**Kick-off: CNC gear hobbing machine for small gears**

Transmission and power-tool suppliers are asking us for an enclosed production hobber that runs without an operator beside it. Their present machines are hand-loaded and stop for chips. We plan 40 machines a year.

**Work.** Spur and helical gears up to 110 mm across, helix angles to 30 degrees of either hand. The reference part is a pinion of module 2.5 with 21 teeth, 57.5 mm across, 25 mm high, with a 25 mm bore. We want 30 of these an hour, two hours unattended, to ISO 1328 class 7. Customers stand the blanks flat on the machine.

**Cutting.** Hobs up to 100 mm across and 180 mm long, bore 32 mm. Allow 250 mm of axial travel, and 160 mm of shift along the hob so that it wears evenly. Take 4 kN as the peak cutting force. Customers cut with neat oil, so oil, mist and chips must stay inside or leave in a controlled way.

**Interfaces.** Hob arbors are HSK-A63. Work fixtures have an A2-5 seat. The hall gives 400 V three-phase at 63 A, and air at 6 bar.

**Place.** With everything attached and its doors shut, the machine must stand within 4.2 x 3.3 m and 3.2 m high. It may weigh 7,500 kg dry, for the customers' cranes.

**Safety.** ISO 16090-1 and EN 60204-1 apply.

**Cost.** Build cost should stay below EUR 200,000. That rules out special drives where catalogue ones will do.

**Making it.** We have light and heavy machining, grinding, gear cutting, sheet-metal work, welding, painting and assembly halls. Regional suppliers offer iron, steel and light-metal castings, forgings, extrusions, mouldings, heat treatment, plating and circuit boards. Motors, controls, hydraulics and bearings come from the catalogue trade.

---

**What the cut asks for**

Three loads size the machine. The cutting force of 4 kN acts mainly up and down the work. At the rim of a 100 mm hob it asks 4 kN x 50 mm = 200 N m of the hob spindle. On a 30 degree helix half of it turns the work: 2 kN x 52.5 mm = 105 N m on a 110 mm gear.

The rate follows from the reference pinion. A 90 mm high-speed steel hob at 100 m/min turns at 354 rpm, so the work turns at 17 rpm. At 2 mm a turn, a 50 mm path takes about 90 s. That leaves 30 s for changing the part if 30 an hour are to come out.

**Upright work, and a work head that shifts**

A horizontal work spindle would need a loader that tips every blank. With the spindle upright, blanks stay flat from conveyor to fixture and chips fall away from the cut.

The column carries the hob and moves radially by 160 mm. A slide on it travels 300 mm up and down. For the shift I could put a cross slide under the hob spindle, but then the spindle drive must telescope and more mass hangs off the swivel. I move the work head along the hob instead, by 200 mm. The price is that it must return to the middle for each part change, since the conveyor stands still; 100 mm at 10 m/min takes 0.6 s.

**A hob motor that does not swivel**

An 11 kW motor gives 70 N m at 1,500 rpm. Coupled directly it falls far short of 200 N m, so a 20:60 spur pair gives 3:1.

A motor on the hob head would swing 68 kg and its cable through 220 degrees. I set it inside the column, on the swivel axis, and lead the drive into the head through a spiral mitre pair. The control must correct the hob's angle as the head turns.

A 72:1 worm turns the head. With the work shifted 100 mm off the swivel axis, the cut twists the head with 400 N m. A step on its hub, 230 to 200 mm across, is an annular piston: 10,100 mm2 at 20 bar press the trunnion into four clamps with 20 kN. At a friction of 0.115 and a radius of 0.227 m that holds about 520 N m, besides the self-locking worm.

**Holding both ends of the arbor**

A 32 mm arbor held only at its shoulder, loaded 187 mm out at the end of a 160 mm hob, would bend by about 0.8 mm, leaving out the hob's own stiffness. So a hydraulic quill brings a second spindle onto the arbor's tip and draws back 50 mm for a hob change. Three 7014 bearings carry the main spindle and two 7008 the outboard one.

**One feed drive, used four times**

The slide, hob head and hob motor weigh an estimated 680 kg, or 6.7 kN. With the cut, the axial screw must lift 10.7 kN. A 3 kW servo gives 14.3 N m, which makes only 9 kN on a 10 mm lead. A 2:1 gear pair doubles that to 18 kN, and I rate it at 16 kN after losses. The same gears and motor size serve radial, shift, axial and swivel axes. The axial motor also has a 16 N m brake, worth 20 kN at the screw.

Roller rails would run more lightly, but a hob cuts in knocks and sliding ways damp them. Each linear axis has two ground 80 x 50 mm steel ways under 2 mm PTFE liners, with a bronze strip to take up wear.

**Turning the work without play**

A torque motor round the work spindle would need no gears, but the cost aim rules it out. A 5.5 kW catalogue motor drives through two 2:1 stages and gives 130 N m at the spindle.

Backlash would show in the teeth, so each stage has a second, sprung wheel. Four springs of 264 N at 72 mm radius give 76 N m at the spindle; two do the same on the first stage. The wheels are of nitriding steel, because nitriding distorts teeth less than quenching.

**One post for motor, loader and tailstock**

The work motor stands 300 mm from the spindle, inside a hollow cast post. The loader turns round that post and the tailstock slides on the column above it. This saves floor space, but the motor's heat enters the structure.

A single gripper would have to clear the finished gear before fetching a blank. Two grippers on one arm exchange them in a half turn, in 1 s. The 45 mm lift brings a gear's underside to 1,320 mm, above the drawbar at 1,305 mm. Springs close the grippers, so a part stays held if the air fails.

Two hours need 60 blanks, or 3.5 m of lane. A straight conveyor would hardly fit the floor limit; a loop 2.9 m long gives 5.7 m of chain. An escapement releases one part at a time, and a fork lifts it 175 mm to the loader.

**Chips and oil**

The bed has a 320 mm wide tunnel under both funnels. A hinged belt runs through it and climbs at 61 degrees to a chute. Oil drains into a tank round the belt's casing, and a roof filter takes the mist.

**Processes for 40 a year**

- **Large castings:** bed, column, slide and work head are GJL-300, cast from foam patterns. These need no draft and no stored pattern, but the bed's closed cells need 130 mm holes for the sand.
- **Feed gear cases:** three per machine, 120 a year, justify a lasting pattern, so they have 1 degree of draft.
- **Gibs, tailstock and outboard bracket:** milled from continuous-cast ductile iron bar, without patterns.
- **Hob and feed gears:** 20MnCr5, case-hardened.
- **Enclosure, cabinet and tanks:** mostly 2 and 3 mm sheet, laser-cut, bent and painted.

Motors, ball screws, bearings, most cylinders, valves, pumps, chains, control and mist filter are bought.

**Order of assembly**

Level the bed on its three feet, then fit ways and key. Add the column and its radial drive. Build the hob head on the bench, join it to the slide and hang both on the column; the axial and swivel drives follow from above. Next come the work head and its shift drive. The sprung wheels go in wound back and pinned, and the pins are drawn out through plug holes once the teeth mesh. Then fit enclosure, cabinet and hydraulic unit, slide the chip conveyor with its tank in from the left, and set the work conveyor on the right.

**Check against the brief**

The model below still lacks five changes that this list asks for: more springs in the work drive, a fixture that drives large steep gears positively, the higher work fixture for steep helix angles, flaps where the work conveyor passes through the bay's walls, and fire protection.

- **30 pinions an hour:** to be tested. 90 s of cutting and an estimated 10 s of handling give 36.
- **Two hours unattended:** the lane has room; to be tested. The control counts the parts and stops after the last blank, since the loop returns finished gears to the queue.
- **Class 7:** to be tested, also with the post warm.
- **Work of 110 mm:** met. The open gripper fingers clear its centre by 65 mm, against a radius of 55 mm. Jaws, fork and lane suit the 57.5 mm pinion; larger work needs its own set or hand loading. A lane wider than 65 mm lets an arm follow the hand, for which ISO 13857 asks 850 mm to the loader; so that set also needs tunnels 850 - 230 = 620 mm long outside the bay's walls.
- **Hob 100 x 180 mm:** met. The arbor takes 215 mm, and the beam stands 65 mm from the hob's axis.
- **4 kN:** met by the feeds, with 16 kN. The hob drive meets it with nothing to spare on a 100 mm hob: 200 N m, with a 280 N m peak. Above 76 N m at the work spindle the sprung wheels give way, so the full 4 kN is missed on large steep helical gears, which need lighter cuts until eight springs replace the four, and four the two: 8 x 264 N x 0.072 m = 152 N m, well above the 105 N m asked. The teeth must be recalculated for that preload. The collet's grip falls short too: its 1:2.5 cone makes at most 40 kN of the drawbar's 8 kN, and at a friction of 0.115 a 25 mm bore then holds 40 kN x 0.115 x 12.5 mm = 58 N m, against 105 N m. Such gears need a fixture that also drives them by a key or a toothed face; the grip on the pinion is to be tested.
- **Axial travel 250 mm:** met, 300 mm. At one end of the shift the hob spindle's housing would touch the fixture's flange near the bottom, which leaves about 270 mm.
- **Shift 160 mm:** met on spur gears, with 200 mm of travel and about 180 mm usable on the largest work.
- **Helix 30 degrees:** missed with the full shift. The angle is there, since the head swivels from -180 to +40 degrees. But where the spindle tilts down and the cut lies 80 mm from the hob's middle toward it, a cut that starts at a height of 1,250 mm brings the spindle cap down to 1,250 - (137 - 80) sin 30 - 73 cos 30 = 1,158 mm, and the housing behind it lower still. The fixture flange's top is at 1,160 mm, so the control must shorten the shift. To keep 160 mm, the fixture must hold the work higher. The housing surely clears the flange with the cut (75 + 66.5 sin 30) / cos 30 = 125 mm above it, against 90 mm now, which asks up to 35 mm; how much is needed is to be drawn out over the whole shift. Lifter, loader and drawbar must follow, and so must the foot of the tailstock column, which the lifted grippers clear by only 1,370 - 1,351 = 19 mm. Full swivel also needs the slide raised by 200 mm.
- **Interfaces:** HSK-A63, A2-5 and 6 bar met. The 30 kW drive supply draws 43 A; with up to 12 A for auxiliaries it stays under 63 A.
- **Oil, mist and chips:** to be tested. Where the conveyor carries parts in and out of the bay, a gate 90 mm high would let a hand through to the loader. So the bay's walls end 3 mm above the pinion; taller work is loaded by hand. Oil and mist can still get out along the lane between the parts, until light flaps close it that give way to the work. Between the rails 60 x 28 mm stay open, for which ISO 13857 asks a distance of 200 mm; the loader, which turns only with the work head in the middle, stays 230 mm away. Along the outer lane a gap of 15 mm asks 120 mm, and 240 mm are there.
- **Space:** met, about 3.8 x 2.95 m and 3.1 m high with doors shut and the supply cable attached, within 4.2 x 3.3 m and 3.2 m.
- **Mass:** met, 6,800 kg dry against 7,500 kg. Even half of it on one foot is 3,400 kg, against a rating of 4,000 kg.
- **Safety standards:** to be tested. The sliding door locks, and a two-channel relay drops the drives. The bay door is sensed, but no lock makes it wait until spindles and loader stand still. So six screws hold it as a fixed guard, which opens only with a tool; the run-down is to be timed against undoing them. Neat oil and its mist can also catch fire: an extinguishing system and a pressure relief flap are still missing, and a fire risk assessment must size them before release.
- **EUR 200,000:** not costed. Catalogue motors, the shared feed drive and foam patterns serve it.

design.py (build123d, millimetres) builds the pieces and their assembly, and ends with product, the parts list, where each made piece names the folder of its shop programs. Part 1 of 11:

FILE: design.py
"""Six-axis CNC gear hobbing machine for work to 125 mm, with loader, work conveyor, chip conveyor and mist filter.

Collet, jaws, lifter fork and the conveyor's lane are tooled for the 57.5 pinion. Work over 60 is loaded by hand, or takes its own
jaws, fork and rails, with tunnels that keep arms from the loader: the grippers clear 125. Work over 25 high is loaded by hand.

The origin lies on the floor under the work spindle. Turned and repeated pieces are built about their own axis,
the others in the frame of their module. Each module lists its screws, then its pieces, then how it is fitted.
"""

import math
from contextlib import contextmanager
from functools import cache
from typing import NamedTuple

from build123d import *


# ---- Bed and ways
BED_LEFT, BED_RIGHT, BED_HALF = -1228, 545, 500
BED_BOTTOM, DECK, RIM = 118, 690, 730
BED_WALL, BED_RIB, RIM_WIDTH = 35, 28, 25
BED_CELLS = 5
FEET = [(-990, -450), (-990, 450), (495, 0)]
FOOT_SEAT, TRIM_T = 160, 15
BED_PLUGS = [(-1015, 592), (116, 592)]
TUNNEL_HALF, TUNNEL_END = 160, 150
CHIP_MOUTHS = [(-385, -175, 280), (-20, 115, 370)]  # under the hob and under the work head: from x, to x, half width
WAY_L, WAY_W, WAY_H, WAY_PITCH = 880, 80, 50, 195
LINER_L, LINER_T, WAY_PLAY = 560, 2, 0.04
WAY_PAD, WAY_SHOULDER, KEY_PLAY = 20, 6, 0.06
WIPER_T, WAY_COVER_L, OIL_HOLE_U, OIL_WAY, OIL_BRANCH = 6, 102, 215, 5.5, 4.8
G_EIGHTH, G_QUARTER, G_HALF = 9.73, 13.16, 20.96  # pipe threads
X_WAY_X, X_WAY_Y, X_WAY_Z = -758, 335, 700
Y_WAY_XS, Y_WAY_Z = (-90, 425), DECK + WAY_PAD
KEY_X, KEY_L, KEY_W, KEY_H = -715, 620, 70, 80
X_GIB_X, X_GIB_Y, X_GIB_L = -790, 430, 420
STOP_X, STOP_Y, STOP_T, ABUTMENT = 100, 220, 30, (55, 55, 90)  # the abutment's thickness, half width and height
STRIP_L, STRIP_W, STRIP_T, STRIP_FILM = 200, 18, 5, 0.01  # the gib strips

HOB_X, HOB_Z = -165, 1260
X_RANGE, Y_RANGE, Z_RANGE, A_RANGE = (-20, 140), (-100, 100), (-50, 250), (-180, 40)
SPINDLE_FACE, TAIL_FACE = 1130, 1460
TAIL_RANGE = (SPINDLE_FACE + 252 - TAIL_FACE, SPINDLE_FACE + 473 - TAIL_FACE)
QUILL_STROKE, LOADER_LIFT, JAW_STROKE, JAW_RESERVE = 50, 45, 8, 2
DRAW_RANGE = (-0.2, 2)  # down, the collet is tight in the work, with 2.8 of the cylinder's stroke to spare; up, it is free

# ---- Feed drives: z runs along the screw from its shoulder, x toward the motor
FEED_MODULE, FEED_PINION, FEED_WHEEL, LEAD = 2.5, 36, 72, 10
FEED_CENTRES = FEED_MODULE * (FEED_PINION + FEED_WHEEL) / 2
CASE_FACE, CASE_FLOOR, CASE_MOUTH, CASE_LID = -14, -34, -125, -145
CASE_R, CASE_NOSE_R, CASE_WALL, FOLDED_SEAT, FEED_GEARS = 115, 88, 18, -58, -80
CASE_EAR_X, CASE_EAR_Y, LID_REGISTER, LID_PLUG_X = 35, 124, 3, 20
FEED_GEAR_W, FEED_HUB_L = 24, 38
SPLINE_MODULE, SPLINE_TEETH, SPLINE_START, SPLINE_BORE, SPLINE_PLAY = 1.5, 18, 40, 25, 0.2
DRAFT, LEAD_IN = 1, 1.5
CUTTING_FORCE = 4000  # N
FEED_FORCE, FEED_SPEED = 16000, 167  # N and mm/s: 14.3 N m at 2000 rpm through 2:1 and the lead
X_SCREW_AT, X_NUT_X, X_CASE_PAD = (-1049, 0, 850), -960, 732
Y_SCREW_AT, Y_NUT_Y = (250, BED_HALF + CASE_FACE, 640), 140
Y_TRENCH_END = Y_NUT_Y + Y_RANGE[0] - 100

# ---- Column and axial slide
COLUMN_BACK, COLUMN_FACE, COLUMN_HALF, COLUMN_TOP, COLUMN_WALL = -1150, -565, 375, 1900, 35
COLUMN_BASE = X_WAY_Z + WAY_H + LINER_T
COLUMN_LEDGE, COLUMN_FLOOR = 38, COLUMN_BASE + 60
Z_WAY_Y, Z_WAY_Z = 245, 1360
SLIDE_FACE, SLIDE_BACK, SLIDE_HALF_H, SLIDE_NOTCH = -220, -370, 280, 240  # from the hob's centre
SLIDE_HALF_W = Z_WAY_Y + WAY_W / 2
WORM_X, Z_SCREW_Y = -290, 185
WORM_MODULE, WORM_D, WORM_WHEEL, WORM_TURNS, WORM_SPAN = 4, 56, 72, 6, 70
WORM_Y = -(WORM_D + WORM_MODULE * WORM_WHEEL) / 2
HOB_MOTOR_X = -560
SPIRAL_FOOT, SPIRAL_TOP, SPIRAL_BORE, SPIRAL_TURNS = HOB_Z + SLIDE_HALF_H + 14, COLUMN_TOP + CASE_FACE + 2, 45, 9  # the screw covers
SHELF_Z, BROW_Z, BELLOWS_HALF, BELLOWS_FOLD, BELLOWS_FOLDS = 876, 1844, 311, 18, 13
BUSH_L, FEED_GROOVE_XS, COOLANT_R = 49, (-231.5, -245, -258.5), 170  # oil reaches the hob head through grooves
BUSH_D, BUSH_FLANGE, BUSH_PRESS, HUB_COLLAR_D, HUB_SEAL_XS = 246, 262, 0.12, 230, (-225, -238, -252, -265)

# ---- Hob head: from the hob's centre, x toward the work, y along the hob
TRUNNION_D, TRUNNION_T, HUB_D, HUB_STEP, HUB_END, BEAM_FRONT, BEAM_CORE = 470, 18, 200, -270.1, -354, -65, 68
INPUT_PILOT, INPUT_CAP_L, INPUT_GROOVE_Z = 4, 40, 29  # from the input shaft's rear bearing
OIL_AIR_Z, GALLERY_R, GALLERY_ANGLE, JET_D, VENT_D = 161, 54, 60, 2, 3  # oil-air for the hob gears
MITRE_JET_X, SPUR_JET_X, SPUR_JET_Y, SPUR_JET_TOP, BEAM_HALF_H = -144, -97, 302, 86, 80
HOB_GEAR_MODULE, HOB_PINION, HOB_WHEEL, MITRE_MODULE, MITRE_TEETH = 3, 20, 60, 3, 25
LAY_X = -HOB_GEAR_MODULE * (HOB_PINION + HOB_WHEEL) / 2
MITRE_TOE, MITRE_BACK, MITRE_SPIRAL, MITRE_LEAD = 26, 80, 35, 360  # from the cones' apex
HOUSING_D, HOB_NOSE, DRIVE_FRONT, DRIVE_BACK, GEAR_COVER_END = 150, 130, 155, 278, 354
OUTBOARD_FRONT, OUTBOARD_BACK, QUILL_NOSE, QUILL_D, PISTON_D = 185, 272, 155.5, 90, 100
LIVE_FACE, LIVE_FLANGE_T, QUILL_CAP_T, LIVE_CONE = 132, 12, 11, (28, 20, 15)  # the cone's mouth, floor and depth
TENON_W, TENON_H, BRACKET_RELIEF = 50, 6, 62  # the tenon lines up the outboard bracket
QUILL_TAIL_D, OUTBOARD_END = 94, OUTBOARD_BACK + 93
PISTON_SEAL_Z, QUILL_SEAL_Z, TAIL_SEAL_Z = OUTBOARD_BACK + 10.5, OUTBOARD_FRONT + 15, OUTBOARD_END - 9
SEAL_BORE, SEAL_D, SEAL_W = 50, 68, 8
SPIGOT_D, SPIGOT_L, CLAMP_GAP = 110, 6, 0.8  # the spindle caps seat on the bearings, this far off their housings
SPRING_SEAT, SPRING_L, SPRING_DISCS, RELEASE_D, RELEASE_Z, RELEASE_STROKE = 208, 142, 62, 56, 370, 6.5  # the tool chuck
RELEASE_IDLE, KNOCK_OUT = 1, 0.5  # the first and the last part of the release stroke
RETURN_SPRING, SPRING_SEAT_D = (GEAR_COVER_END + 8, RELEASE_Z + 9), 74
HOB_D, HOB_L, HOB_BORE, HOB_GASHES = 90, 160, 32, 12
ARBOR_KEY_ZS, ARBOR_KEY_DEPTH, HOB_OVER_KEYWAY = (-50, 18), 4.4, 34.8  # DIN 138 for bore 32
WORK_MODULE, WORK_TEETH, WORK_BORE, WORK_Z, WORK_H = 2.5, 21, 25, 1275, 25
WORK_D, COLLET_D = WORK_MODULE * (WORK_TEETH + 2), WORK_BORE - 0.05

# ---- Work head, tailstock and loader
SADDLE_BASE = Y_WAY_Z + WAY_H + LINER_T
SADDLE_HALF, SADDLE_FLOOR, SADDLE_TOP, COVER_TOP, COVER_HALF = 290, 808, 905, 935, 190
C_MODULE, C_PINION, C_WHEEL, C_FIRST_Z, C_FINAL_Z, C_MOTOR_Z = 2.5, 40, 80, 817, 852, 930
C_CENTRES, C_BACKLASH = C_MODULE * (C_PINION + C_WHEEL) / 2, 0.06
C_FIRST_W, C_FINAL_W, C_SHRUNK_BORE, SCISSOR_W, SCISSOR_HUB = 22, 34, 41.96, 11, 80
SCISSOR_R, SCISSOR_SPRING_D, SCISSOR_SPRING_L, SCISSOR_POCKET = 72, 12.5, 26, 6.3
SETTING_R, SETTING_ANGLE, SETTING_D = 85, -100, 8  # the holes for the scissor wheels' setting pins
POST_X = 2 * C_CENTRES
POST_D, POST_BORE, POST_FOOT, POST_TOP, TAIL_COLUMN_TOP = 290, 250, 965, 1370, 1850
C_BEARING_LOW, C_HOUSING_TOP, C_SPINDLE_END, UNION_Z = 925, 1076, 830, 730
TAIL_WAY_X, TAIL_WAY_Z, TAIL_WAY_L, TAIL_BOTTOM, TAIL_TOP = 95, 1610, 450, 1484, 1690
TAIL_R, TAIL_BACK = 52, TAIL_WAY_X - 2
RING_MODULE, RING_TEETH, RING_PINION = 3, 128, 24
SWING_Y = RING_MODULE * (RING_TEETH + RING_PINION) / 2
SLEEVE_D, RING_Z, ARM_Z, ARM_TOP, LIFT_Y, GRIPPER_R = 320, 1210, 1236, 1256, -215, 220
SLEEVE_FOOT, GUARD_D, GUARD_BORE, PINION_ROOM = RING_Z - 120, 408, 396, 84
AIR_PORT_R, AIR_ANGLE, AIR_GROOVE_Z, POST_PILOT, POST_KEY_Z = 177, 40, (RING_Z + ARM_Z) / 2, 280, 1185

# ---- Enclosure
SHEET, PLATE = 3, 2
ROOF = 2300
LEFT_END, HOUSING_RIGHT, HOUSING_Y, HOUSING_BOTTOM = -1250, -480, -565, 740
WALL_Y, SKIRT_Z, APRON_TOP = 523, 690, 1100
SKIRT_SCREW_X, SKIRT_SCREW_Z, SKIRT_PITCH = -1160, 711, 227
HEADER_Y, HEADER_BOTTOM = -560, 2128
DOOR_Y, DOOR_LEFT, DOOR_RIGHT, DOOR_BOTTOM, DOOR_TOP, DOOR_TRAVEL = -540, -500, 228, 1084, 2200, 590
SILL_Z = 1075
WINDOW_X, WINDOW_Z, WINDOW_W, WINDOW_H, PANE = -69, 1520, 400, 550, 8
HANDLE_X, HANDLE_Z, HANDLE_PITCH = 199, 1265, 190
DOOR_PLUGS = [(175, 1109), (175, 2102)]
RAIL_Y, RAIL_Z, RAIL_D, HANGER_XS, HANGER_W = -502, 2240, 20, (-472, 200), 44
RAIL_BRACKET_T, DOOR_GAP = 15, 3
DRIP_L, DRIP_REACH, DRIP_FALL, WALL_DRIP_Z, DOOR_DRIP_Z = 690, 44, 18, 757, 1138
LINTEL_Y = -470
CONSOLE_LEFT, CONSOLE_RIGHT, CONSOLE_Y = 240, 540, -580
CONSOLE_X = (CONSOLE_LEFT + CONSOLE_RIGHT) / 2
CONSOLE_BOTTOM, CONSOLE_SPLIT, CONSOLE_STEP, CONSOLE_TOP = 670, 1076, 1420, 2305
CONSOLE_SHALLOW, CONSOLE_DEEP, UNIT_BODY = -450, -330, (222, 162)
UNIT_W, UNIT_H, SCREEN_Z, KEYPAD_Z, SCREEN_VIEW = 260, 200, 1692, 1485, (-95, 95, -60, 73)
BLANK_PLATE_Z, SOCKET_PLATE_Z, BUTTON_PLATE_Z = (1900, 2226), (1795, 1898), (1086, 1383)
DATA_SOCKET_Z, SWITCH_ROW_Z, SWITCH_PITCH, BUTTON_PITCH, KEY_PITCH = 1836, 1132, 101.5, 25.4, 19.5
BAY_START, BAY_ANGLE, BAY_RUN, BAY_BOTTOM, BAY_STEP = (542, -528), 40, 435, 1128, 1192  # its walls end 3 above the work on the chain
BAY_X = BAY_START[0] + BAY_RUN * math.cos(math.radians(BAY_ANGLE))
BAY_HALF = -BAY_START[1] - BAY_RUN * math.sin(math.radians(BAY_ANGLE))
BAY_WINDOW_AT, BAY_WINDOW_W, BAY_WINDOW_H = (209, 1625), 280, 210
BAY_DOOR_HALF, BAY_DOOR_Z = 205, (1243, 1928)
HINGE_OPEN = 100
LEFT_PANEL, MIDDLE_PANEL = (-966, -507, 748, 1030), (-315, 233, 748, 1013)
OUTLET_PLATE, CONSOLE_COVER = (-1247, -1010, 814, 1030), (262, 518, 750, 1041)
SERVICE_PANEL = (-230, 470, 1000, 2100)
INTERLOCK_X, INTERLOCK_TOP = 193, 2073
ROOF_TAB, ROOF_TAB_H = (-647, -573), 32
DOOR_SWITCH_X, DOOR_FLAG_X, PLUNGER_D, PLUNGER_STROKE = -311, -384, 10, 4
TRAY_LEFT, TRAY_Y, TRAY_Z = -1515, (-480, -290), (820, 962)

# ---- Roof
FILTER_X, FILTER_Y, FILTER_Z = (-1105, -362), (170, 480), (2340, 2780)
DUCT_D, DUCT_Z, DUCT_FOOT = 150, 2560, (-350, -110)
TOWER_AT, LIFTING_EYE_AT, AIR_DROP_AT = (390, -480), (598, -400), (-1080, 0)

# ---- Chip conveyor and oil tank
CHIP_HEAD, CHIP_TAIL, CHIP_ANGLE = (-2412, 1808), (30, 325), 61
CHIP_HALF_W, CHIP_HALF_H, CHIP_TOP, CHIP_END = 150, 95, 515, 135
CHIP_FLOOR = CHIP_TAIL[1] - CHIP_HALF_H
DRUM_D, BELT_T, BELT_HALF, KNEE_R, GEAR_MOTOR_L = 120, 6, 140, 300, 137
DRUM_HUB_D, SPROCKET_T, SPROCKET_TEETH, BELT_PITCH = 65, 12, 12, 31.75
SPROCKET_D, SPROCKET_ZS, BELT_ROLLER = 137, (-134, 122), 19
CHIP_NOSE, CHIP_COVER_END, HOOD_TOP, HOOD_STAY_U, CHUTE_LAP, LEG_BOLT_X = -120, -1565, 132, -52, 1589, -2204
TAKE_UP_T, TAKE_UP_GRIP, TAKE_UP_END, TAKE_UP_V, TAKE_UP_LUG = 30, 25, 125, -88, 197
TAKE_UP_SLOTS = [(-72, 0), (85, 0)]  # either side of the shaft, against the motor's torque
HOOD_HALF, CHUTE_X, CHUTE_Z, LEG_X = 190, (-2700, -2429), (1045, 1630), (-2231, -2172)
TANK_X, TANK_Y, TANK_TOP = (-1847, BED_LEFT), (-500, 1000), 385
TANK_BOX_RIGHT, TANK_BOX_BACK, TANK_BOX_TOP = -1560, -165, 507
DRAIN_AT, COOLANT_PUMP_AT = (-1790, -345), (-1420, 350)

# ---- Work conveyor
LOOP_X, LOOP_HALF_L, LOOP_HALF_W, LOOP_END, LOOP_CORNER = 745, 1205, 255, 1465, 150
LANE_R, LANE_W, CHAIN_W, KEEL_W, LINK_PITCH = 145, 60, 50, 12, 38
LOOP_BOTTOM, LOOP_DECK, LOOP_TOP, CHAIN_TOP, KEEL_BOTTOM = 1075, 1095, 1120, 1100, 1084
LOOP_WAIST_X, LOOP_WAIST_Y = 545, 1085
LIFTER_STROKE = WORK_Z - CHAIN_TOP
TRESTLE_Y, TRESTLE_HALF, LEG_SPREAD, LEG, TRESTLE_H = 1120, 335, 302, 50, 40
BRIDGE_Y, BRIDGE_XS, BRIDGE_TOP = -1232, (522, 698), 1285
QUEUE_SWITCH_AT, GATE_POST_AT = (755, -975), (741, -800)
FORK_W, FORK_T, FORK_BEND, FORK_SEAT = 40, 3, 6, 40
NEST_HALF, NEST_EAR, LIFTER_DROP = 12.5, 8, 15
ESCAPEMENT_Y, ESCAPEMENT_BACK, ESCAPEMENT_STROKE, SHUTTLE_Z, SHUTTLE_T, FINGER_IN, FINGER_TIP = -85, 150, 15, 28, 4, 16, -12  # from the lane's middle, level with its rails
NEST_FINGER, QUEUE_FINGER, PARTING_FINGER = (24.5, 42), (-67, -47), (-114, -108)  # along the lane
WHEEL_TEETH, WHEEL_D, CHAIN_TAKE_UP, END_TAKE_UP = 24, 304, 4, 25
LOOP_BOX = (650, 1000, -1095, -975, 560, 935)

# ---- Cabinet and hydraulic unit
CABINET_X, CABINET_Y, CABINET_Z = (-1250, 100), (570, 1050), (690, 2260)
CABINET_ARM_XS, ARM_T, MOUNT_PLATE_Y, MULLION_U = (-1130, -60), 12, 595, 760
DUCT_ZS, DIN_RAIL_ZS, DIN_RAIL_L = (1902, 1708, 1506, 1323), (1812, 1607, 1425), 300
PACK_X, PACK_Y, PACK_Z, PACK_RIM = (130, 540), (540, 1040), (30, 330), 10
PACK_END_XS = (PACK_X[0], PACK_X[1] - SHEET)

# ---- Cable ways
TIE_SADDLE_H = 8
DRAG_R, DRAG_W, DRAG_H, DRAG_WALL, DRAG_BEND_LINKS, DRAG_LEG_LINKS = 125, 64, 42, 4.5, 8, 3  # the energy chains
DRAG_FOOT, DRAG_COMB, DRAG_SPACING = 9, 44, DRAG_W + 2
X_DRAG_X, X_DRAG_Z, Z_DRAG_X, Z_DRAG_Z, HOSE_DRAG_Y, Y_DRAG_X = -920, 1250, -650, 1650, 418, 160  # their mouths
BRACKET_T, MOTOR_LANE, COLUMN_TIE_ZS = 4, 18, (1760, 1870)
CABLE_DUCT, CABLE_DUCT_Y, CABLE_DUCT_MOUTH = (-470, 390, 1125, 2075), 462, 1330
TROUGH_X, TROUGH_TIE_Y, CONSOLE_LANES = (Y_DRAG_X - 37, 330), 40, (240, 270, 300)

# ---- Materials and finishes
IRON, DUCTILE, MILD, PANEL_STEEL = "cast iron GJL-300", "ductile iron GJS-600", "mild steel S235", "steel DC01"
C45, ALLOY, GEAR_STEEL, BRONZE = "steel C45", "alloy steel 42CrMo4", "case-hardening steel 20MnCr5", "bronze CuSn12"
NITRIDING, ALUMINIUM, SHEET_ALUMINIUM = "nitriding steel 31CrMoV9", "aluminium 6061-T6", "aluminium 5052-H32"
CREAM, IVORY, BLUE, PALE, YELLOW = "#d6cba0 paint", "#d9d5c3 paint", "#2f5f8a paint", "#d8d8d6 paint", "#e6ac08 paint"
GROUND, BLACKENED, BLACK, GREY, DECK_GREY = "ground steel", "blackened steel", "black plastic", "grey plastic", "#cdc8c2 paint"


# ======== Features ========

ADD, CUT, KEEP = Mode.ADD, Mode.SUBTRACT, Mode.INTERSECT
RIGHT, LEFT, BACK, FRONT, UP, DOWN = (1, 0, 0), (-1, 0, 0), (0, 1, 0), (0, -1, 0), (0, 0, 1), (0, 0, -1)
ALONG = {"x": RIGHT, "y": BACK, "z": UP}
HERE = Location()
SIDES = (-1, 1)


def facing(at, way, x=None):
    """A place whose z points along way."""
    return Location(Plane(at, x_dir=x or (BACK if abs(way[0]) == 1 else RIGHT), z_dir=way))


def across(axis, at):
    """The sketch plane square to an axis: (y, z) across x, (x, z) across y, (x, y) across z."""
    return {"x": Plane.YZ.offset(at), "y": Plane.XZ.offset(-at), "z": Plane.XY.offset(at)}[axis]


def polar(r, angle, at=(0, 0)):
    return at[0] + r * math.cos(math.radians(angle)), at[1] + r * math.sin(math.radians(angle))


def circle_of(d, count, start=0, at=(0, 0)):
    return [polar(d / 2, start + k * 360 / count, at) for k in range(count)]


def row(middle, pitch, count):
    return [middle + (k - (count - 1) / 2) * pitch for k in range(count)]


def grid(us, vs):
    return [(u, v) for u in us for v in vs]


def corners(u0, u1, v0, v1, r=0):
    return [(u0, v0, r), (u1, v0, r), (u1, v1, r), (u0, v1, r)]


def inset(box, by):
    return box[0] + by, box[1] - by, box[2] + by, box[3] - by


def both_sides(half):
    """An outline that is symmetric about v = 0, from its half."""
    return [*half, *((p[0], -p[1], *p[2:]) for p in reversed(half))]


def rounded_path(points, radii, closed):
    """Lines through the points, with an arc at each corner that has a radius."""
    spans = []
    for k, (p, r) in enumerate(zip(points, radii)):
        if not r:
            spans.append([p])
            continue
        a, b = (points[k - 1] - p).normalized(), (points[(k + 1) % len(points)] - p).normalized()
        half = math.radians(a.get_angle(b)) / 2
        spans.append([p + a * (r / math.tan(half)), p + (a + b).normalized() * (r / math.sin(half) - r), p + b * (r / math.tan(half))])
    edges = []
    for span, following in zip(spans, spans[1:] + [spans[0] if closed else spans[-1]]):
        if len(span) == 3:
            edges.append(Edge.make_three_point_arc(*span))
        if (following[0] - span[-1]).length > 1e-5:
            edges.append(Edge.make_line(span[-1], following[0]))
    return Wire(edges)


def outline(points):
    """A sketch from corners (u, v) or (u, v, radius)."""
    return Face(rounded_path([Vector(*p[:2]) for p in points], [p[2] if len(p) > 2 else 0 for p in points], True))


def hull(r0, u1, r1):
    """The outline round a circle at the origin and another at u1."""
    way = 0 if u1 > 0 else 180
    lean = math.degrees(math.acos((r0 - r1) / abs(u1)))
    near = [polar(r0, way + a) for a in (lean, 180, -lean)]
    far = [polar(r1, way + a, (u1, 0)) for a in (-lean, 0, lean)]
    return Face(Wire([Edge.make_three_point_arc(*near), Edge.make_line(near[2], far[0]), Edge.make_three_point_arc(*far), Edge.make_line(far[2], near[0])]))


def prism(axis, sketch, a, b, mode=ADD, at=((0, 0),), frame=HERE):
    """Extrudes a sketch or a list of corners along an axis from a to b, once for each place."""
    face = outline(sketch) if isinstance(sketch, list) else sketch
    solids = [Solid.extrude(across(axis, a).location * Pos(*p) * face, Vector(ALONG[axis]) * (b - a)) for p in at]
    add([frame * solid for solid in solids], mode=mode)


def drafted(axis, sketch, a, b, mode=ADD):
    """Extrudes a sketch that has its size at a and widens toward b by the foundry's draft."""
    face = across(axis, a).location * (outline(sketch) if isinstance(sketch, list) else sketch)
    way = Vector(ALONG[axis]) * (b - a)
    solid = Solid.extrude(face, way)
    add(solid.draft([f for f in solid.faces() if abs(f.normal_at().dot(way)) < 1e-6], Plane(face.center(), z_dir=-way), DRAFT), mode=mode)


def flat_piece(axis, sketch, a, b):
    with BuildPart() as piece:
        prism(axis, sketch, a, b)
    return piece.part


def block(x0, x1, y0, y1, z0, z1, mode=ADD, frame=HERE):
    prism("z", corners(x0, x1, y0, y1), z0, z1, mode, frame=frame)


def barrel(axis, d, a, b, mode=ADD, at=((0, 0),), frame=HERE):
    prism(axis, Face(Wire.make_circle(d / 2)), a, b, mode, at, frame)


def bore(axis, d, a, b, at=((0, 0),), frame=HERE):
    barrel(axis, d, a, b, CUT, at, frame)


def hexagon(flats):
    return circle_of(flats / math.cos(math.radians(30)), 6)


def square(side, r=0):
    return corners(-side / 2, side / 2, -side / 2, side / 2, r)


def turned(profile, mode=ADD, frame=HERE):
    """Revolves corners (diameter, z) or (diameter, z, radius) about z."""
    add(frame * Solid.revolve(Plane.XZ.location * outline([(p[0] / 2, *p[1:]) for p in profile]), 360, Axis.Z), mode=mode)


def stepped(start, steps, hole=0, edge=0.5, frame=HERE):
    """A shaft or sleeve along z from start, in steps (diameter, up to z), its two ends chamfered."""
    profile, z = [], start
    for d, to in steps:
        profile += [(d, z), (d, to)]
        z = to
    (d0, _), (d1, _), e = profile[0], profile[-1], math.copysign(edge, z - start)
    turned([(hole, start), (d0 - 2 * edge, start), (d0, start + e), *profile[1:-1], (d1, z - e), (d1 - 2 * edge, z), (hole, z)], frame=frame)


def groove(d, floor, a, b, frame=HERE):
    turned(corners(*sorted((d, floor)), a, b), CUT, frame)


def undercuts(*seats):
    """Grinding reliefs at shoulders, each as (diameter, z of the shoulder, the side on which its seat lies)."""
    for d, z, side in seats:
        groove(d, d - 0.6, z, z + side * 2.5)


def thread_reliefs(name):
    """A relief past the end of each of the piece's outside threads."""
    for t in PIECES[name]["threads"]:
        start, end = t["from"][2], t["to"][2]
        if t["male"]:
            groove(t["d"], t["d"] - 1.5 * t["pitch"], end, end + math.copysign(2 * t["pitch"], end - start))


def oil_way(at, way, depth, port=None, d=OIL_WAY):
    """A drilling that starts at a face, with a tapped mouth of the size port."""
    for size, length in ((d, depth), *([(port, 12 + port / 2)] if port else [])):
        bore("z", size, 0, round(length), frame=facing(at, way))


def fold(axis, line, a, b, t=SHEET, frame=HERE):
    """A sheet bent along the axis. The line is one of its faces, the metal lies to its left."""
    r = t if t < 8 else 1.5 * t
    points = [Vector(*p) for p in line]
    ways = [(q - p).normalized() for p, q in zip(points, points[1:])]
    near, far = [], []
    for p, before, after in zip(points, [ways[0], *ways], [*ways, ways[-1]]):
        turn = before.cross(after).Z
        q = p + Vector(-before.Y - after.Y, before.X + after.X) * (t / (1 + before.dot(after)))
        radii = (0, 0) if abs(turn) < 1e-6 else (r + t, r) if turn > 0 else (r, r + t)
        near.append((p.X, p.Y, radii[0]))
        far.append((q.X, q.Y, radii[1]))
    prism(axis, near + far[::-1], a, b, frame=frame)


def pan(u0, u1, v0, v1, depth, t=SHEET, frame=HERE):
    """A panel with its face on z = 0 and four flanges folded back, relieved at the corners."""
    bend, gap = 2 * t + 0.5, 0.5
    fold("y", [(u1, -depth), (u1, 0), (u0, 0), (u0, -depth)], v0 + bend, v1 - bend, t, frame)
    fold("x", [(v1, -depth), (v1, 0), (v0, 0), (v0, -depth)], u0 + bend, u1 - bend, t, frame)
    prism("z", corners(0, t, v0, v1), -depth, -bend, at=[(u0, 0), (u1 - t, 0)], frame=frame)
    prism("z", corners(u0 + t + gap, u1 - t - gap, 0, t), -depth, -bend, at=[(0, v0), (0, v1 - t)], frame=frame)


def pipe(points, d, bend, hole=0):
    """A rod, tube or hose through the points; a fourth number gives a corner its own bend radius."""
    path = rounded_path([Vector(*p[:3]) for p in points], [0, *((*p, bend)[3] for p in points[1:-1]), 0], False)
    start = Plane(points[0], z_dir=Vector(*points[1][:3]) - Vector(*points[0]))
    sweep(Face(Wire.make_circle(d / 2, start), [Wire.make_circle(hole / 2, start)] if hole else []), path)


def key_size(d):
    """DIN 6885: width, height and depth in the shaft."""
    return next(size for top, size in ((17, (5, 5, 3)), (22, (6, 6, 3.5)), (32, (8, 7, 4)), (44, (12, 8, 5)), (50, (14, 9, 5.5)), (65, (18, 11, 7)), (75, (20, 12, 7.5))) if d <= top)


def key_shape(d, a, b, mode=ADD, frame=HERE):
    """A round-ended parallel key on the +y side of a shaft along z, or its seat."""
    width, height, depth = key_size(d)
    prism("y", corners(-width / 2, width / 2, a, b, width / 2), d / 2 - depth, d / 2 - depth + height, mode, frame=frame)


def keyed_bore(d, a, b):
    width, height, depth = key_size(d)
    bore("z", d, a, b)
    block(*row(0, width + KEY_PLAY, 2), 0, d / 2 - depth + height + 0.3, a, b, CUT)


def gear_sketch(module, teeth, phase=0, backlash=0.2):
    """Involute teeth, 20 degrees. A tooth lies on +x, or phase pitches past it."""
    pitch_r, angle = module * teeth / 2, math.radians(20)
    base, tip, root = pitch_r * math.cos(angle), pitch_r + module, pitch_r - 1.25 * module
    foot = max(base, root)

    def half(r):
        roll = math.acos(min(base / r, 1))
        return math.degrees((math.pi * module - backlash) / (4 * pitch_r) + math.tan(angle) - angle - math.tan(roll) + roll)

    edges = []
    for k in range(teeth):
        middle = (k + phase) * 360 / teeth
        rising, falling = ([polar(r, middle + side * half(r)) for r in (root, foot, pitch_r, tip)] for side in SIDES)
        edges += [Edge.make_three_point_arc(*rising[1:]), Edge.make_line(rising[3], falling[3]), Edge.make_three_point_arc(*falling[:0:-1])]
        edges += [Edge.make_line(*flank[:2]) for flank in (rising, falling) if foot > root]
        edges.append(Edge.make_line(falling[0], polar(root, middle + 360 / teeth - half(root))))
    return Face(Wire(edges))


def thread(d, pitch, a, b, male=False, at=(0, 0)):
    return {"male": male, "d": d, "pitch": pitch, "from": [*at, a], "to": [*at, b]}


# ======== Screw patterns ========

CAP, BUTTON, FLANGED, HEX, GRUB = "ISO4762", "ISO7380", "flanged button head screw", "ISO4017", "ISO4026"
STACKING = "stacking bolt for NG6 sandwich valves, 10.9,"
SCREW_NAMES = {CAP: "Cap screw", BUTTON: "Button screw", FLANGED: "Panel screw", HEX: "Hexagon bolt", GRUB: "Set screw", STACKING: "Stacking bolt"}
CLEARANCE = {3: 3.4, 4: 4.5, 5: 5.5, 6: 6.6, 8: 9, 10: 11, 12: 13.5, 16: 17.5}
CAP_HEAD = {3: 5.5, 4: 7, 5: 8.5, 6: 10, 8: 13, 10: 16, 12: 18, 16: 24}
COARSE = {3: 0.5, 4: 0.7, 5: 0.8, 6: 1, 8: 1.25, 10: 1.5, 12: 1.75, 16: 2}


class Screws(NamedTuple):
    """Like screws: each seat lies under a head, and grip is what they pass before their thread holds."""

    kind: str
    d: int
    length: int
    grip: float
    seats: list

    def at(self, *frames):
        return self._replace(seats=[frame * seat for frame in frames for seat in self.seats])


def screws(kind, d, length, grip, way, level, places):
    """Screws whose heads look along way and bear on the plane at that level."""
    plane = across("xyz"[[abs(w) for w in way].index(1)], level)
    return Screws(kind, d, length, grip, [facing(plane.from_local_coords(p), way) for p in places])


def drill_holes(seats, d, top, bottom):
    return [seat * Solid.make_cylinder(d / 2, top - bottom, Plane.XY.offset(bottom)) for seat in seats]


def drill(seats, d, top, bottom):
    add(drill_holes(seats, d, top, bottom), mode=CUT)


def clear(*patterns, sink=0):
    """Clearance holes, with counterbores that reach sink above the seats."""
    for p in patterns:
        drill(p.seats, CLEARANCE[p.d], 0, -p.grip)
        if sink:
            drill(p.seats, CAP_HEAD[p.d] + 2, sink, 0)


def tap(*patterns):
    add([hole for p in patterns for hole in drill_holes(p.seats, p.d, -p.grip, -p.length - 3 * COARSE[p.d])], mode=CUT)


def tapped(pattern):
    """The threads of a bought unit that these screws go into."""
    ends = [[list((seat * Pos(0, 0, -z)).position) for z in (pattern.grip, pattern.length + 1)] for seat in pattern.seats]
    return [{"male": False, "d": pattern.d, "pitch": COARSE[pattern.d], "from": a, "to": b} for a, b in ends]


# ======== Parts list and order of assembly ========

PIECES, PLACES, BODIES, ORDER = {}, {}, {"frame": []}, []
JOINS, JOINTS, COUPLES, DRIVES, STOPS, SPRINGS = [], [], [], [], [], []
HOLDERS = {}  # the copies of the glands and saddles that hold cables
BENCH = [(HERE, "frame", ORDER)]  # the frame, body and list of steps in hand


def made(name, material, finish, **more):
    PIECES[name] = {"folder": name.lower().replace(" ", "_"), "material": material, "finish": finish, **more}
    return cache


def bought(name, sold_as, material, finish, grams, **more):
    PIECES[name] = {"bought": sold_as, "material": material, "finish": finish, "grams": grams, **more}
    return cache


def way_of(way, place=HERE):
    """A direction of the frame in hand, in the machine's frame."""
    frame = BENCH[-1][0] * place
    return [round(v, 6) for v in (frame * Pos(*way)).position - frame.position]


def point_of(place):
    """A place of the frame in hand, in the machine's frame."""
    return [round(v, 4) for v in (BENCH[-1][0] * place).position]


@contextmanager
def within(frame=HERE, body=None):
    BENCH.append((BENCH[-1][0] * frame, body or BENCH[-1][1], BENCH[-1][2]))
    yield
    BENCH.pop()


def step(names, way, travel, **how):
    if "path" in how:
        how["path"] = [way_of(move) for move in how["path"]]
    elif way:
        how = {"from": way_of(way), "travel": travel, **how}
    BENCH[-1][2].append({"put": names, **how})


@contextmanager
def aside(name, way=UP, travel=300, **how):
    """A group that is built on the bench and then goes in as one."""
    frame, body, steps = BENCH[-1]
    BENCH.append((frame, body, []))
    yield
    steps.append({"group": name, "steps": BENCH.pop()[2]})
    step(["@" + name], way, travel, **how)


def copy_of(name, place=HERE, body=None):
    PLACES.setdefault(name, []).append(BENCH[-1][0] * place)
    label = f"{name}-{len(PLACES[name])}"
    BODIES.setdefault(body or BENCH[-1][1], []).append(label)
    return label


def put(name, places=HERE, way=UP, travel=100, body=None, join=None, **how):
    """Fits one copy, or a list of them, coming from way; join is (kind, the copies that it is joined to)."""
    labels = [copy_of(name, place, body) for place in (places if isinstance(places, list) else [places])]
    step(labels, way, travel, **how)
    if join:
        JOINS.extend([label, other, join[0]] for label in labels for other in join[1:])
    return labels if isinstance(places, list) else labels[0]


def put_unit(parts, place=HERE, way=UP, travel=100, **how):
    """Fits the parts of one bought unit: {piece: its body, or None for the one in hand}."""
    labels = [copy_of(name, place, body) for name, body in parts.items()]
    step(labels, way, travel, **how)
    return labels


def fasten(*patterns, body=None, via=()):
    """Drives the screws in, with thread lock on all that turns; via lists the moves, from the hole outward, that bring them to a hidden place."""
    for p in patterns:
        name, ways = f"{SCREW_NAMES[p.kind]} M{p.d}x{p.length}", {}
        PIECES[name] = {"bought": f"{p.kind} M{p.d}x{p.length}", "finish": "zinc steel" if p.kind == HEX else BLACKENED}
        if p.kind in (FLANGED, STACKING):
            PIECES[name].update(material="steel", threads=[thread(p.d, COARSE[p.d], 0, -p.length, True)])
        for seat in p.seats:
            ways.setdefault(tuple(way_of((0, 0, p.length + 2), seat)), []).append(copy_of(name, seat, body))
        BENCH[-1][2].extend({"put": labels, "path": [list(out), *map(way_of, via)]} for out, labels in ways.items())


def joint(name, kind, on, moves, at, axis, span=None, **more):
    JOINTS.append({"name": name, "type": kind, "on": on, "moves": moves, "at": point_of(Pos(*at)), "axis": way_of(axis), **({"range": list(span)} if span else {}), **more})


def couple(follows, leader, ratio, between, **more):
    COUPLES.append({"follows": follows, "drive": leader, "ratio": ratio, "between": between, **more})


def drive(name, by, rated, peak, speed, brake=False, **more):
    DRIVES.append({"joint": name, "by": by, "rated": rated, "peak": peak, "speed": speed, "brake": brake, **more})


def seat_spring(copy, *seats, at=(0, 0)):
    """A spring or bellows that stretches along z between two seats (body, z)."""
    SPRINGS.append({"copy": copy, **{end: [body, point_of(Pos(*at, z))] for end, (body, z) in zip(("from", "to"), seats)}})


def copies(name, piece):
    return [place * piece for place in PLACES[name]]


# ======== Standard parts ========

BEARINGS = {7008: (40, 68, 15, 190), 7014: (70, 110, 20, 610), 7018: (90, 140, 24, 1150),
            6205: (25, 52, 15, 130), 7210: (50, 90, 20, 470)}  # bore, outside, width, grams
LOCK_NUTS = {30: (1.5, 45, 12, 78), 40: (1.5, 58, 14, 140), 60: (2, 80, 16, 260),
             70: (2, 92, 18, 370), 90: (2, 120, 20, 740)}  # pitch, outside, width, grams


class Motor(NamedTuple):
    sold_as: str
    flange: int
    circle: int
    screw: int
    spigot: float
    spigot_h: float
    flange_t: int
    shaft: int
    shaft_l: int
    length: int
    grams: tuple
    rear_socket: bool = False


MOTORS = {
    "Feed servo": Motor("AC servo motor 130 flange, 3 kW, 2000 rpm, absolute encoder", 130, 145, 8, 110, 6, 12, 24, 65, 208, (9570, 1100)),
    "Axial servo": Motor("AC servo motor 130 flange, 3 kW, 2000 rpm, absolute encoder, brake 16 N m", 130, 145, 8, 110, 6, 12, 24, 65, 236, (11484, 1200)),
    "Work motor": Motor("AC spindle servo motor 180 flange, 5.5 kW, 1500 to 6000 rpm, encoder, IP65, with cooling fan 24 V 30 W", 180, 200, 12, 114.3, 3.2, 18, 42, 113, 345, (27300, 3900), True),
    "Hob motor": Motor("AC spindle servo motor 220 flange, 11 kW, 1500 to 6000 rpm, encoder", 220, 235, 12, 200, 4, 20, 42, 110, 385, (63700, 4300)),
}
SHAFT_END_SCREW = screws(CAP, 10, 35, 4, UP, MOTORS["Axial servo"].shaft_l + 4, [(0, 0)])
SHAFT_SEALS = {"Shaft seal": (SEAL_BORE, SEAL_D, SEAL_W, 22), "Hob nose seal": (80, 100, 7, 40), "Work nose seal": (105, 130, 12, 95)}  # bore, outside, width, grams
SOCKET_TURNS = {"x motor": 180, "y motor": -90, "z motor": -90, "a motor": -90, "hob motor": 180}  # of the case on its flange

for code, (d, outside, width, grams) in BEARINGS.items():
    kind = "sealed deep groove" if code < 7000 else "15 degree precision angular contact" if code < 7200 else "40 degree angular contact"
    for ring in ("outer", "inner"):
        bought(f"Bearing {code} {ring} ring", f"{kind} ball bearing {code}, {d} x {outside} x {width}", "bearing steel 100Cr6", GROUND, grams / 2)
for d, (pitch, outside, width, grams) in LOCK_NUTS.items():
    bought(f"Lock nut M{d}", f"precision lock nut M{d} x {pitch}, {outside} x {width}, radial screws", ALLOY, BLACKENED, grams, threads=[thread(d, pitch, 0, width)])
for name, motor in MOTORS.items():
    bought(f"{name} case", motor.sold_as, "aluminium and steel", "black paint", motor.grams[0])
    bought(f"{name} shaft", motor.sold_as, C45, "steel", motor.grams[1])
PIECES["Axial servo shaft"]["threads"] = tapped(SHAFT_END_SCREW)
for name, (d, outside, width, grams) in SHAFT_SEALS.items():
    bought(name, f"rotary shaft seal {d} x {outside} x {width}, type A", "rubber FKM", "black rubber", grams)


def make_screw(kind, d, length):
    with BuildPart() as screw:
        shank = [(0, -length), (0.85 * d, -length), (d, 0.075 * d - length), (d, 0)]
        top = {CAP: d, BUTTON: 0.55 * d, FLANGED: 0.6 * d, HEX: 0.65 * d, GRUB: 0}[kind]
        if kind == CAP:
            turned([*shank, (CAP_HEAD[d], 0), (CAP_HEAD[d], 0.9 * top), (0.9 * CAP_HEAD[d], top), (0, top)])
        elif kind == BUTTON:
            head = 1.9 * d if d < 6 else 1.75 * d
            turned([*shank, (head, 0), (head, 0.15 * top), (0.9 * head, 0.42 * top), (0.42 * head, top), (0, top)])
        elif kind == FLANGED:
            turned([*shank, (2.25 * d, 0), (2.25 * d, 0.3 * top), (1.7 * d, 0.3 * top), (1.4 * d, 0.75 * top), (0.8 * d, top), (0, top)])
        else:
            turned([*shank, (0, 0)])
        if kind == HEX:
            prism("z", hexagon(CAP_HEAD[d]), 0, top)
        else:
            prism("z", hexagon(0.8 * d if kind == CAP else 0.55 * d), top - 0.4 * d, top, CUT)
    return screw.part


def make_nut(d):
    flats, height = {12: (18, 10.8)}[d]
    with BuildPart() as nut:
        prism("z", hexagon(flats), 0, height)
        bore("z", d, 0, height)
    return nut.part


def make_lock_nut(d):
    _, outside, width, _ = LOCK_NUTS[d]
    with BuildPart() as nut:
        stepped(0, [((d + outside) / 2, 1), (outside, width)], d, 0.3)
        with PolarLocations(outside / 2, 4):
            Box(5, 6, 3 * width, mode=CUT)
    return nut.part


def make_bearing_ring(code, outer):
    d, outside, width, _ = BEARINGS[code]
    mean, ball = (d + outside) / 2, (outside - d) / 4
    seat, land, crest = (outside, mean + 0.6 * ball, mean + ball + 0.06) if outer else (d, mean - 0.6 * ball, mean + ball)
    spread = 0.15 * ball + abs(crest - land) / 6
    with BuildPart() as ring:
        turned([(seat, 0), (land, 0), (land, width / 2 - spread), (crest, width / 2 - 0.15 * ball), (crest, width / 2 + 0.15 * ball),
                (land, width / 2 + spread), (land, width), (seat, width)])
    return ring.part


def make_key(width, height, length):
    return flat_piece("y", corners(-width / 2, width / 2, 0, length, width / 2), 0, height)


def motor_screws(name):
    m = MOTORS[name]
    return screws(CAP, m.screw, 30 if m.screw == 8 else 40, m.flange_t, DOWN, -m.flange_t, circle_of(m.circle, 4, 45))


def motor_socket(name):
    """The mouth of the one socket for power, encoder and brake."""
    m = MOTORS[name]
    return facing((0, m.flange / 2 - 20, 8 - m.length), DOWN) if m.rear_socket else facing((0, m.flange / 2 + 19, 50 - m.length), BACK)


def make_motor_case(name):
    m, encoder = MOTORS[name], 27
    with BuildPart() as case:
        prism("z", square(m.flange), encoder - m.length, 0)
        chamfer(case.edges().filter_by(Axis.Z), 0.06 * m.flange)
        bore("z", 2 * CLEARANCE[m.screw], -m.length, -m.flange_t, circle_of(m.circle, 4, 45))
        prism("z", square(90, 12), -m.length, encoder - m.length)
        if m.rear_socket:  # the grille of its fan, which blows down along the case
            for d in (30, 48, 66):
                groove(d, d + 12, -m.length, 10 - m.length)
        barrel("z", m.spigot, 0, m.spigot_h)
        prism("z", square(32, 4), -19, 0, frame=motor_socket(name))
        bore("z", m.shaft + 0.1, -0.75 * m.length, m.spigot_h)
        clear(motor_screws(name))
    return case.part


def make_motor_shaft(name):
    m = MOTORS[name]
    with BuildPart() as shaft:
        stepped(-0.75 * m.length, [(m.shaft, m.shaft_l)], edge=1)
        key_shape(m.shaft, m.shaft_l - 45, m.shaft_l - 3)
        if name == "Axial servo":
            tap(SHAFT_END_SCREW)
    return shaft.part


def spacer(hole, outside, length):
    with BuildPart() as sleeve:
        stepped(0, [(outside, length)], hole, 0.3)
    return sleeve.part


@bought("Oil plug", "screw plug DIN908 G1/4 with seal", "steel", "zinc steel", 16, threads=[thread(G_QUARTER, 1.337, -10, 0, True)])
def make_oil_plug():
    with BuildPart() as plug:
        stepped(-10, [(G_QUARTER, 0), (18, 3)])
        prism("z", hexagon(6), -4, 3, CUT)
    return plug.part


@bought("Oil meter", "way oil metering valve G1/8, 0.4 ml a stroke", "brass", "brass", 35, threads=[thread(G_EIGHTH, 0.907, -8, 0, True)])
def make_oil_meter():
    with BuildPart() as meter:
        stepped(-8, [(G_EIGHTH, 0), (12, 30)], 2)
        prism("z", hexagon(14), 0, 10)
        bore("z", 2, 0, 10)
    return meter.part


def make_shaft_seal(name):
    d, outside, width, _ = SHAFT_SEALS[name]
    lip, rim = d - 0.1, outside + 0.1
    with BuildPart() as seal:
        turned([(rim, 0), (rim, width), (d + 3, width), (lip, 3), (lip, 1.5), (d + 2, 0.5), (d + 6, 0.5), (d + 6, width - 2), (outside - 4, width - 2), (outside - 4, 0)])
    return seal.part


O_RINGS = {"Piston seal": (PISTON_D, 4), "Quill seal": (QUILL_D, 4), "Release seal": (RELEASE_D, 4), "Hub seal": (HUB_D, 3), "Collar seal": (HUB_COLLAR_D, 3),
           "Air port seal": (SLEEVE_D, 3), "Spigot seal": (SPIGOT_D, 2)}  # the bore that each seals, and its section
for name, (d, section) in O_RINGS.items():
    PIECES[name] = {"bought": f"ORING {d + 1 - 2 * section}x{section}", "material": "rubber NBR", "finish": "black rubber"}


def make_o_ring(name):
    d, section = O_RINGS[name]
    with BuildPart() as seal:
        Torus((d + 1 - section) / 2, section / 2)
    return seal.part


def seal_groove(name, z, frame=HERE):
    """It squeezes the ring by 15%."""
    d, section = O_RINGS[name]
    groove(d, d - 1.7 * section, *row(z, 1.3 * section, 2), frame)


def lead_in(d, z, inward, frame=HERE):
    """A 30 degree chamfer at the mouth of a bore that an O-ring enters."""
    turned([(0, z), (d + 2 * LEAD_IN * math.tan(math.radians(30)), z), (d, z + LEAD_IN * inward), (0, z + LEAD_IN * inward)], CUT, frame)


def put_bearing(code, z, housing, shaft, way=UP, travel=150):
    return put_unit({f"Bearing {code} outer ring": housing, f"Bearing {code} inner ring": shaft}, Pos(0, 0, z), way, travel)

def put_key(d, z, length, body=None):
    width, height, depth = key_size(d)
    name = f"Key {width}x{height}x{length}"
    bought(name, f"parallel key DIN6885 A {width} x {height} x {length}", C45, "steel", round(width * height * length * 0.0075))
    return put(name, Pos(0, d / 2 - depth, z), BACK, 12, body)


def put_nuts(d, places, way, travel=20, **how):
    PIECES[f"Nut M{d}"] = {"bought": f"ISO4032 M{d}", "finish": "zinc steel"}
    return put(f"Nut M{d}", places, way, travel, **how)


def put_motor(name, rotor, place=HERE, way=DOWN, travel=200):
    labels = [copy_of(f"{name} case", place * Rot(0, 0, SOCKET_TURNS.get(rotor, 0))), copy_of(f"{name} shaft", place, rotor)]
    step(labels, way, travel)
    return labels


def flipped(z):
    """Upside down at that height, with its key still toward +y."""
    return Pos(0, 0, z) * Rot(0, 180, 0)


# ======== Bed, column and feed drives ========

HEAD_FRAME = Pos(HOB_X, 0, HOB_Z)
X_WAYS = [facing((X_WAY_X, side * X_WAY_Y, X_WAY_Z), UP, (side, 0, 0)) for side in SIDES]  # a way's +y is its outer side
Y_WAYS = [facing((x, 0, Y_WAY_Z), UP, (0, -side, 0)) for side, x in zip(SIDES, Y_WAY_XS)]
Z_WAYS = [facing((COLUMN_FACE + WAY_PAD, side * Z_WAY_Y, Z_WAY_Z), RIGHT, (0, 0, -side)) for side in SIDES]
Z_GIBS = [Pos(0, 0, HOB_Z - Z_WAY_Z) * way for way in Z_WAYS]
X_SHOES = [Pos((COLUMN_BACK + COLUMN_FACE) / 2 - X_WAY_X, 0, 0) * way for way in X_WAYS]
SHOES = {"x": (X_SHOES, (COLUMN_FACE - COLUMN_BACK) / 2), "y": (Y_WAYS, SADDLE_HALF), "z": (Z_GIBS, SLIDE_HALF_H)}  # where a slide bears on its ways, and half its length
X_GIBS = [facing((X_GIB_X, side * X_GIB_Y, X_WAY_Z), UP, (side, 0, 0)) for side in SIDES]
SLIDE_STRIP = facing((0, WAY_W / 2 - WAY_PLAY + STRIP_FILM, WAY_H / 2), BACK)  # in its gib's frame
COLUMN_STRIP = facing((0, COLUMN_HALF + 27 - X_GIB_Y + STRIP_FILM, COLUMN_BASE + COLUMN_LEDGE / 2 - X_WAY_Z), BACK)
GUIDE_KEY = Pos(KEY_X, 0, X_WAY_Z)
X_DRIVE = facing(X_SCREW_AT, RIGHT, UP)
Y_DRIVE = facing(Y_SCREW_AT, FRONT, UP)
Z_DRIVE, A_DRIVE = (facing((HOB_X + WORM_X, y, COLUMN_TOP + CASE_FACE), DOWN, LEFT) for y in (Z_SCREW_Y, WORM_Y))
X_NUT = Pos(0, 0, X_NUT_X - X_SCREW_AT[0])
Y_NUT = Pos(0, 0, Y_SCREW_AT[1] - Y_NUT_Y) * Rot(0, 0, 90)
Z_NUT = Pos(0, 0, COLUMN_TOP + CASE_FACE - HOB_Z - SLIDE_HALF_H) * Rot(0, 0, 90)
BED_STOPS = [*(facing((x + travel, STOP_Y, DECK), UP, (side, 0, 0)) for x, travel, side in zip((COLUMN_BACK, COLUMN_FACE), X_RANGE, SIDES)),
             *(facing((STOP_X, side * SADDLE_HALF + travel, DECK), UP, (0, side, 0)) for travel, side in zip(Y_RANGE, SIDES))]  # a stop's -x faces its slide
COLUMN_STOPS = [facing((COLUMN_FACE, 0, HOB_Z + z + travel), RIGHT, (0, 0, side)) for z, travel, side in zip((-SLIDE_HALF_H, SLIDE_NOTCH), Z_RANGE, SIDES)]

WAY_SCREWS = screws(CAP, 12, 60, 33, UP, 33, grid(row(0, WAY_PITCH, 5), [-12]))
GIB_SCREWS = screws(CAP, 12, 40, 17, BACK, WAY_W / 2 + 17, grid(row(0, 160, 4), [WAY_H + 24]))
X_GIB_SCREWS = screws(CAP, 12, 60, 36, UP, 36, grid(row(0, 115, 4), [0]))
STRIP_SCREWS = screws(GRUB, 8, 12, -4, UP, STRIP_T + 10.5, grid(row(0, 80, 3), [0]))  # their tips stand in the strip's dimples
KEY_SCREWS = screws(CAP, 12, 60, 36, UP, 36, grid(row(0, 180, 4), [0]))
STOP_SCREWS = screws(CAP, 12, 60, 40, UP, 40, grid([15], (-24, 24)))
CASE_SCREWS = screws(CAP, 12, 40, 20, DOWN, CASE_FLOOR, grid((-97, CASE_EAR_X), (-CASE_EAR_Y, CASE_EAR_Y)))
X_CASE_FOOT = X_CASE_PAD - X_SCREW_AT[2]
X_CASE_SCREWS = screws(CAP, 12, 40, 20, RIGHT, X_CASE_FOOT + 20, grid((-135, 135), (-105, -35)))
LID_SCREWS = screws(CAP, 8, 30, 9, DOWN, CASE_MOUTH - 9, [*(polar(CASE_R - CASE_WALL / 2, a) for a in (100, 180, 260)),
                                                          *(polar(CASE_NOSE_R - CASE_WALL / 2, a, (FEED_CENTRES, 0)) for a in (-72, 72))])
SUPPORT_SCREWS = screws(CAP, 10, 35, 19, DOWN, CASE_FLOOR - 19, circle_of(95, 4, 45))
NUT_SCREWS = screws(CAP, 8, 30, 14, DOWN, -14, [polar(39, a + half) for half in (0, 180) for a in (-45, -15, 15, 45)])  # ball nut 40
FEED_WHEEL_GRUB = screws(GRUB, 8, 12, -1, FRONT, -24.5, [(0, -31)])
FEED_PINION_GRUB = screws(GRUB, 8, 12, -1, FRONT, -24, [(0, -31)])
CHIP_GUARD_SCREWS = screws(CAP, 6, 16, PLATE, RIGHT, COLUMN_FACE + PLATE, grid(row(0, 330, 3), [SHELF_Z + 13]))
WIPER_HOLES = grid((2, 28), [WAY_H + 16])
LID_PLUG = facing((LID_PLUG_X, 0, CASE_LID), DOWN)
COLUMN_OIL, COLUMN_OIL_X = facing((COLUMN_BACK, 270, COLUMN_FLOOR - 14), LEFT), X_SHOES[0].position.X + OIL_HOLE_U
FEED_MOTOR, FOLDED_MOTOR = Pos(FEED_CENTRES, 0, CASE_LID), Pos(FEED_CENTRES, 0, 0) * flipped(FOLDED_SEAT)

SKIRT_XS = [SKIRT_SCREW_X + k * SKIRT_PITCH for k in range(7)]
FRONT_SKIRT_SCREWS = screws(BUTTON, 8, 16, SHEET, FRONT, -BED_HALF - SHEET, grid(SKIRT_XS, [SKIRT_SCREW_Z]))
REAR_SKIRT_SCREWS = screws(BUTTON, 8, 16, SHEET, BACK, BED_HALF + SHEET, grid([*SKIRT_XS[:-1:2], 460], [SKIRT_SCREW_Z]))
RIGHT_WALL_SCREWS = screws(CAP, 6, 16, SHEET, UP, RIM + SHEET, grid([BED_RIGHT - 18], row(-10, 400, 3)))
TOP_TRIM_SCREWS = screws(CAP, 8, 30, TRIM_T, FRONT, -BED_HALF - TRIM_T, grid(SKIRT_XS[4:], [665]))
SIDE_TRIM_SCREWS = screws(CAP, 8, 30, TRIM_T, FRONT, -BED_HALF - TRIM_T, grid([-331], row(357, 153, 3)))
TANK_TIE_SCREWS = screws(HEX, 10, 20, SHEET, LEFT, BED_LEFT - SHEET, grid((-330, 330), [345]))
LOOP_TIE_SCREWS = screws(HEX, 12, 30, 8, RIGHT, BED_RIGHT + 8, grid((-25, 25), [660]))
LOOP_TIES = [Pos(0, side * 300, 0) for side in SIDES]
CABINET_ARM_SCREWS = screws(HEX, 12, 30, ARM_T, BACK, BED_HALF + ARM_T, grid([-55], (420, 625)))
CABINET_ARMS = [Pos(x, 0, 0) for x in CABINET_ARM_XS]
PACK_SCREW = screws(HEX, 12, 30, SHEET, BACK, BED_HALF + SHEET, [(-22, PACK_Z[1] + 35)])
PACK_SCREWS = PACK_SCREW.at(*(Pos(x, 0, 0) for x in PACK_END_XS))
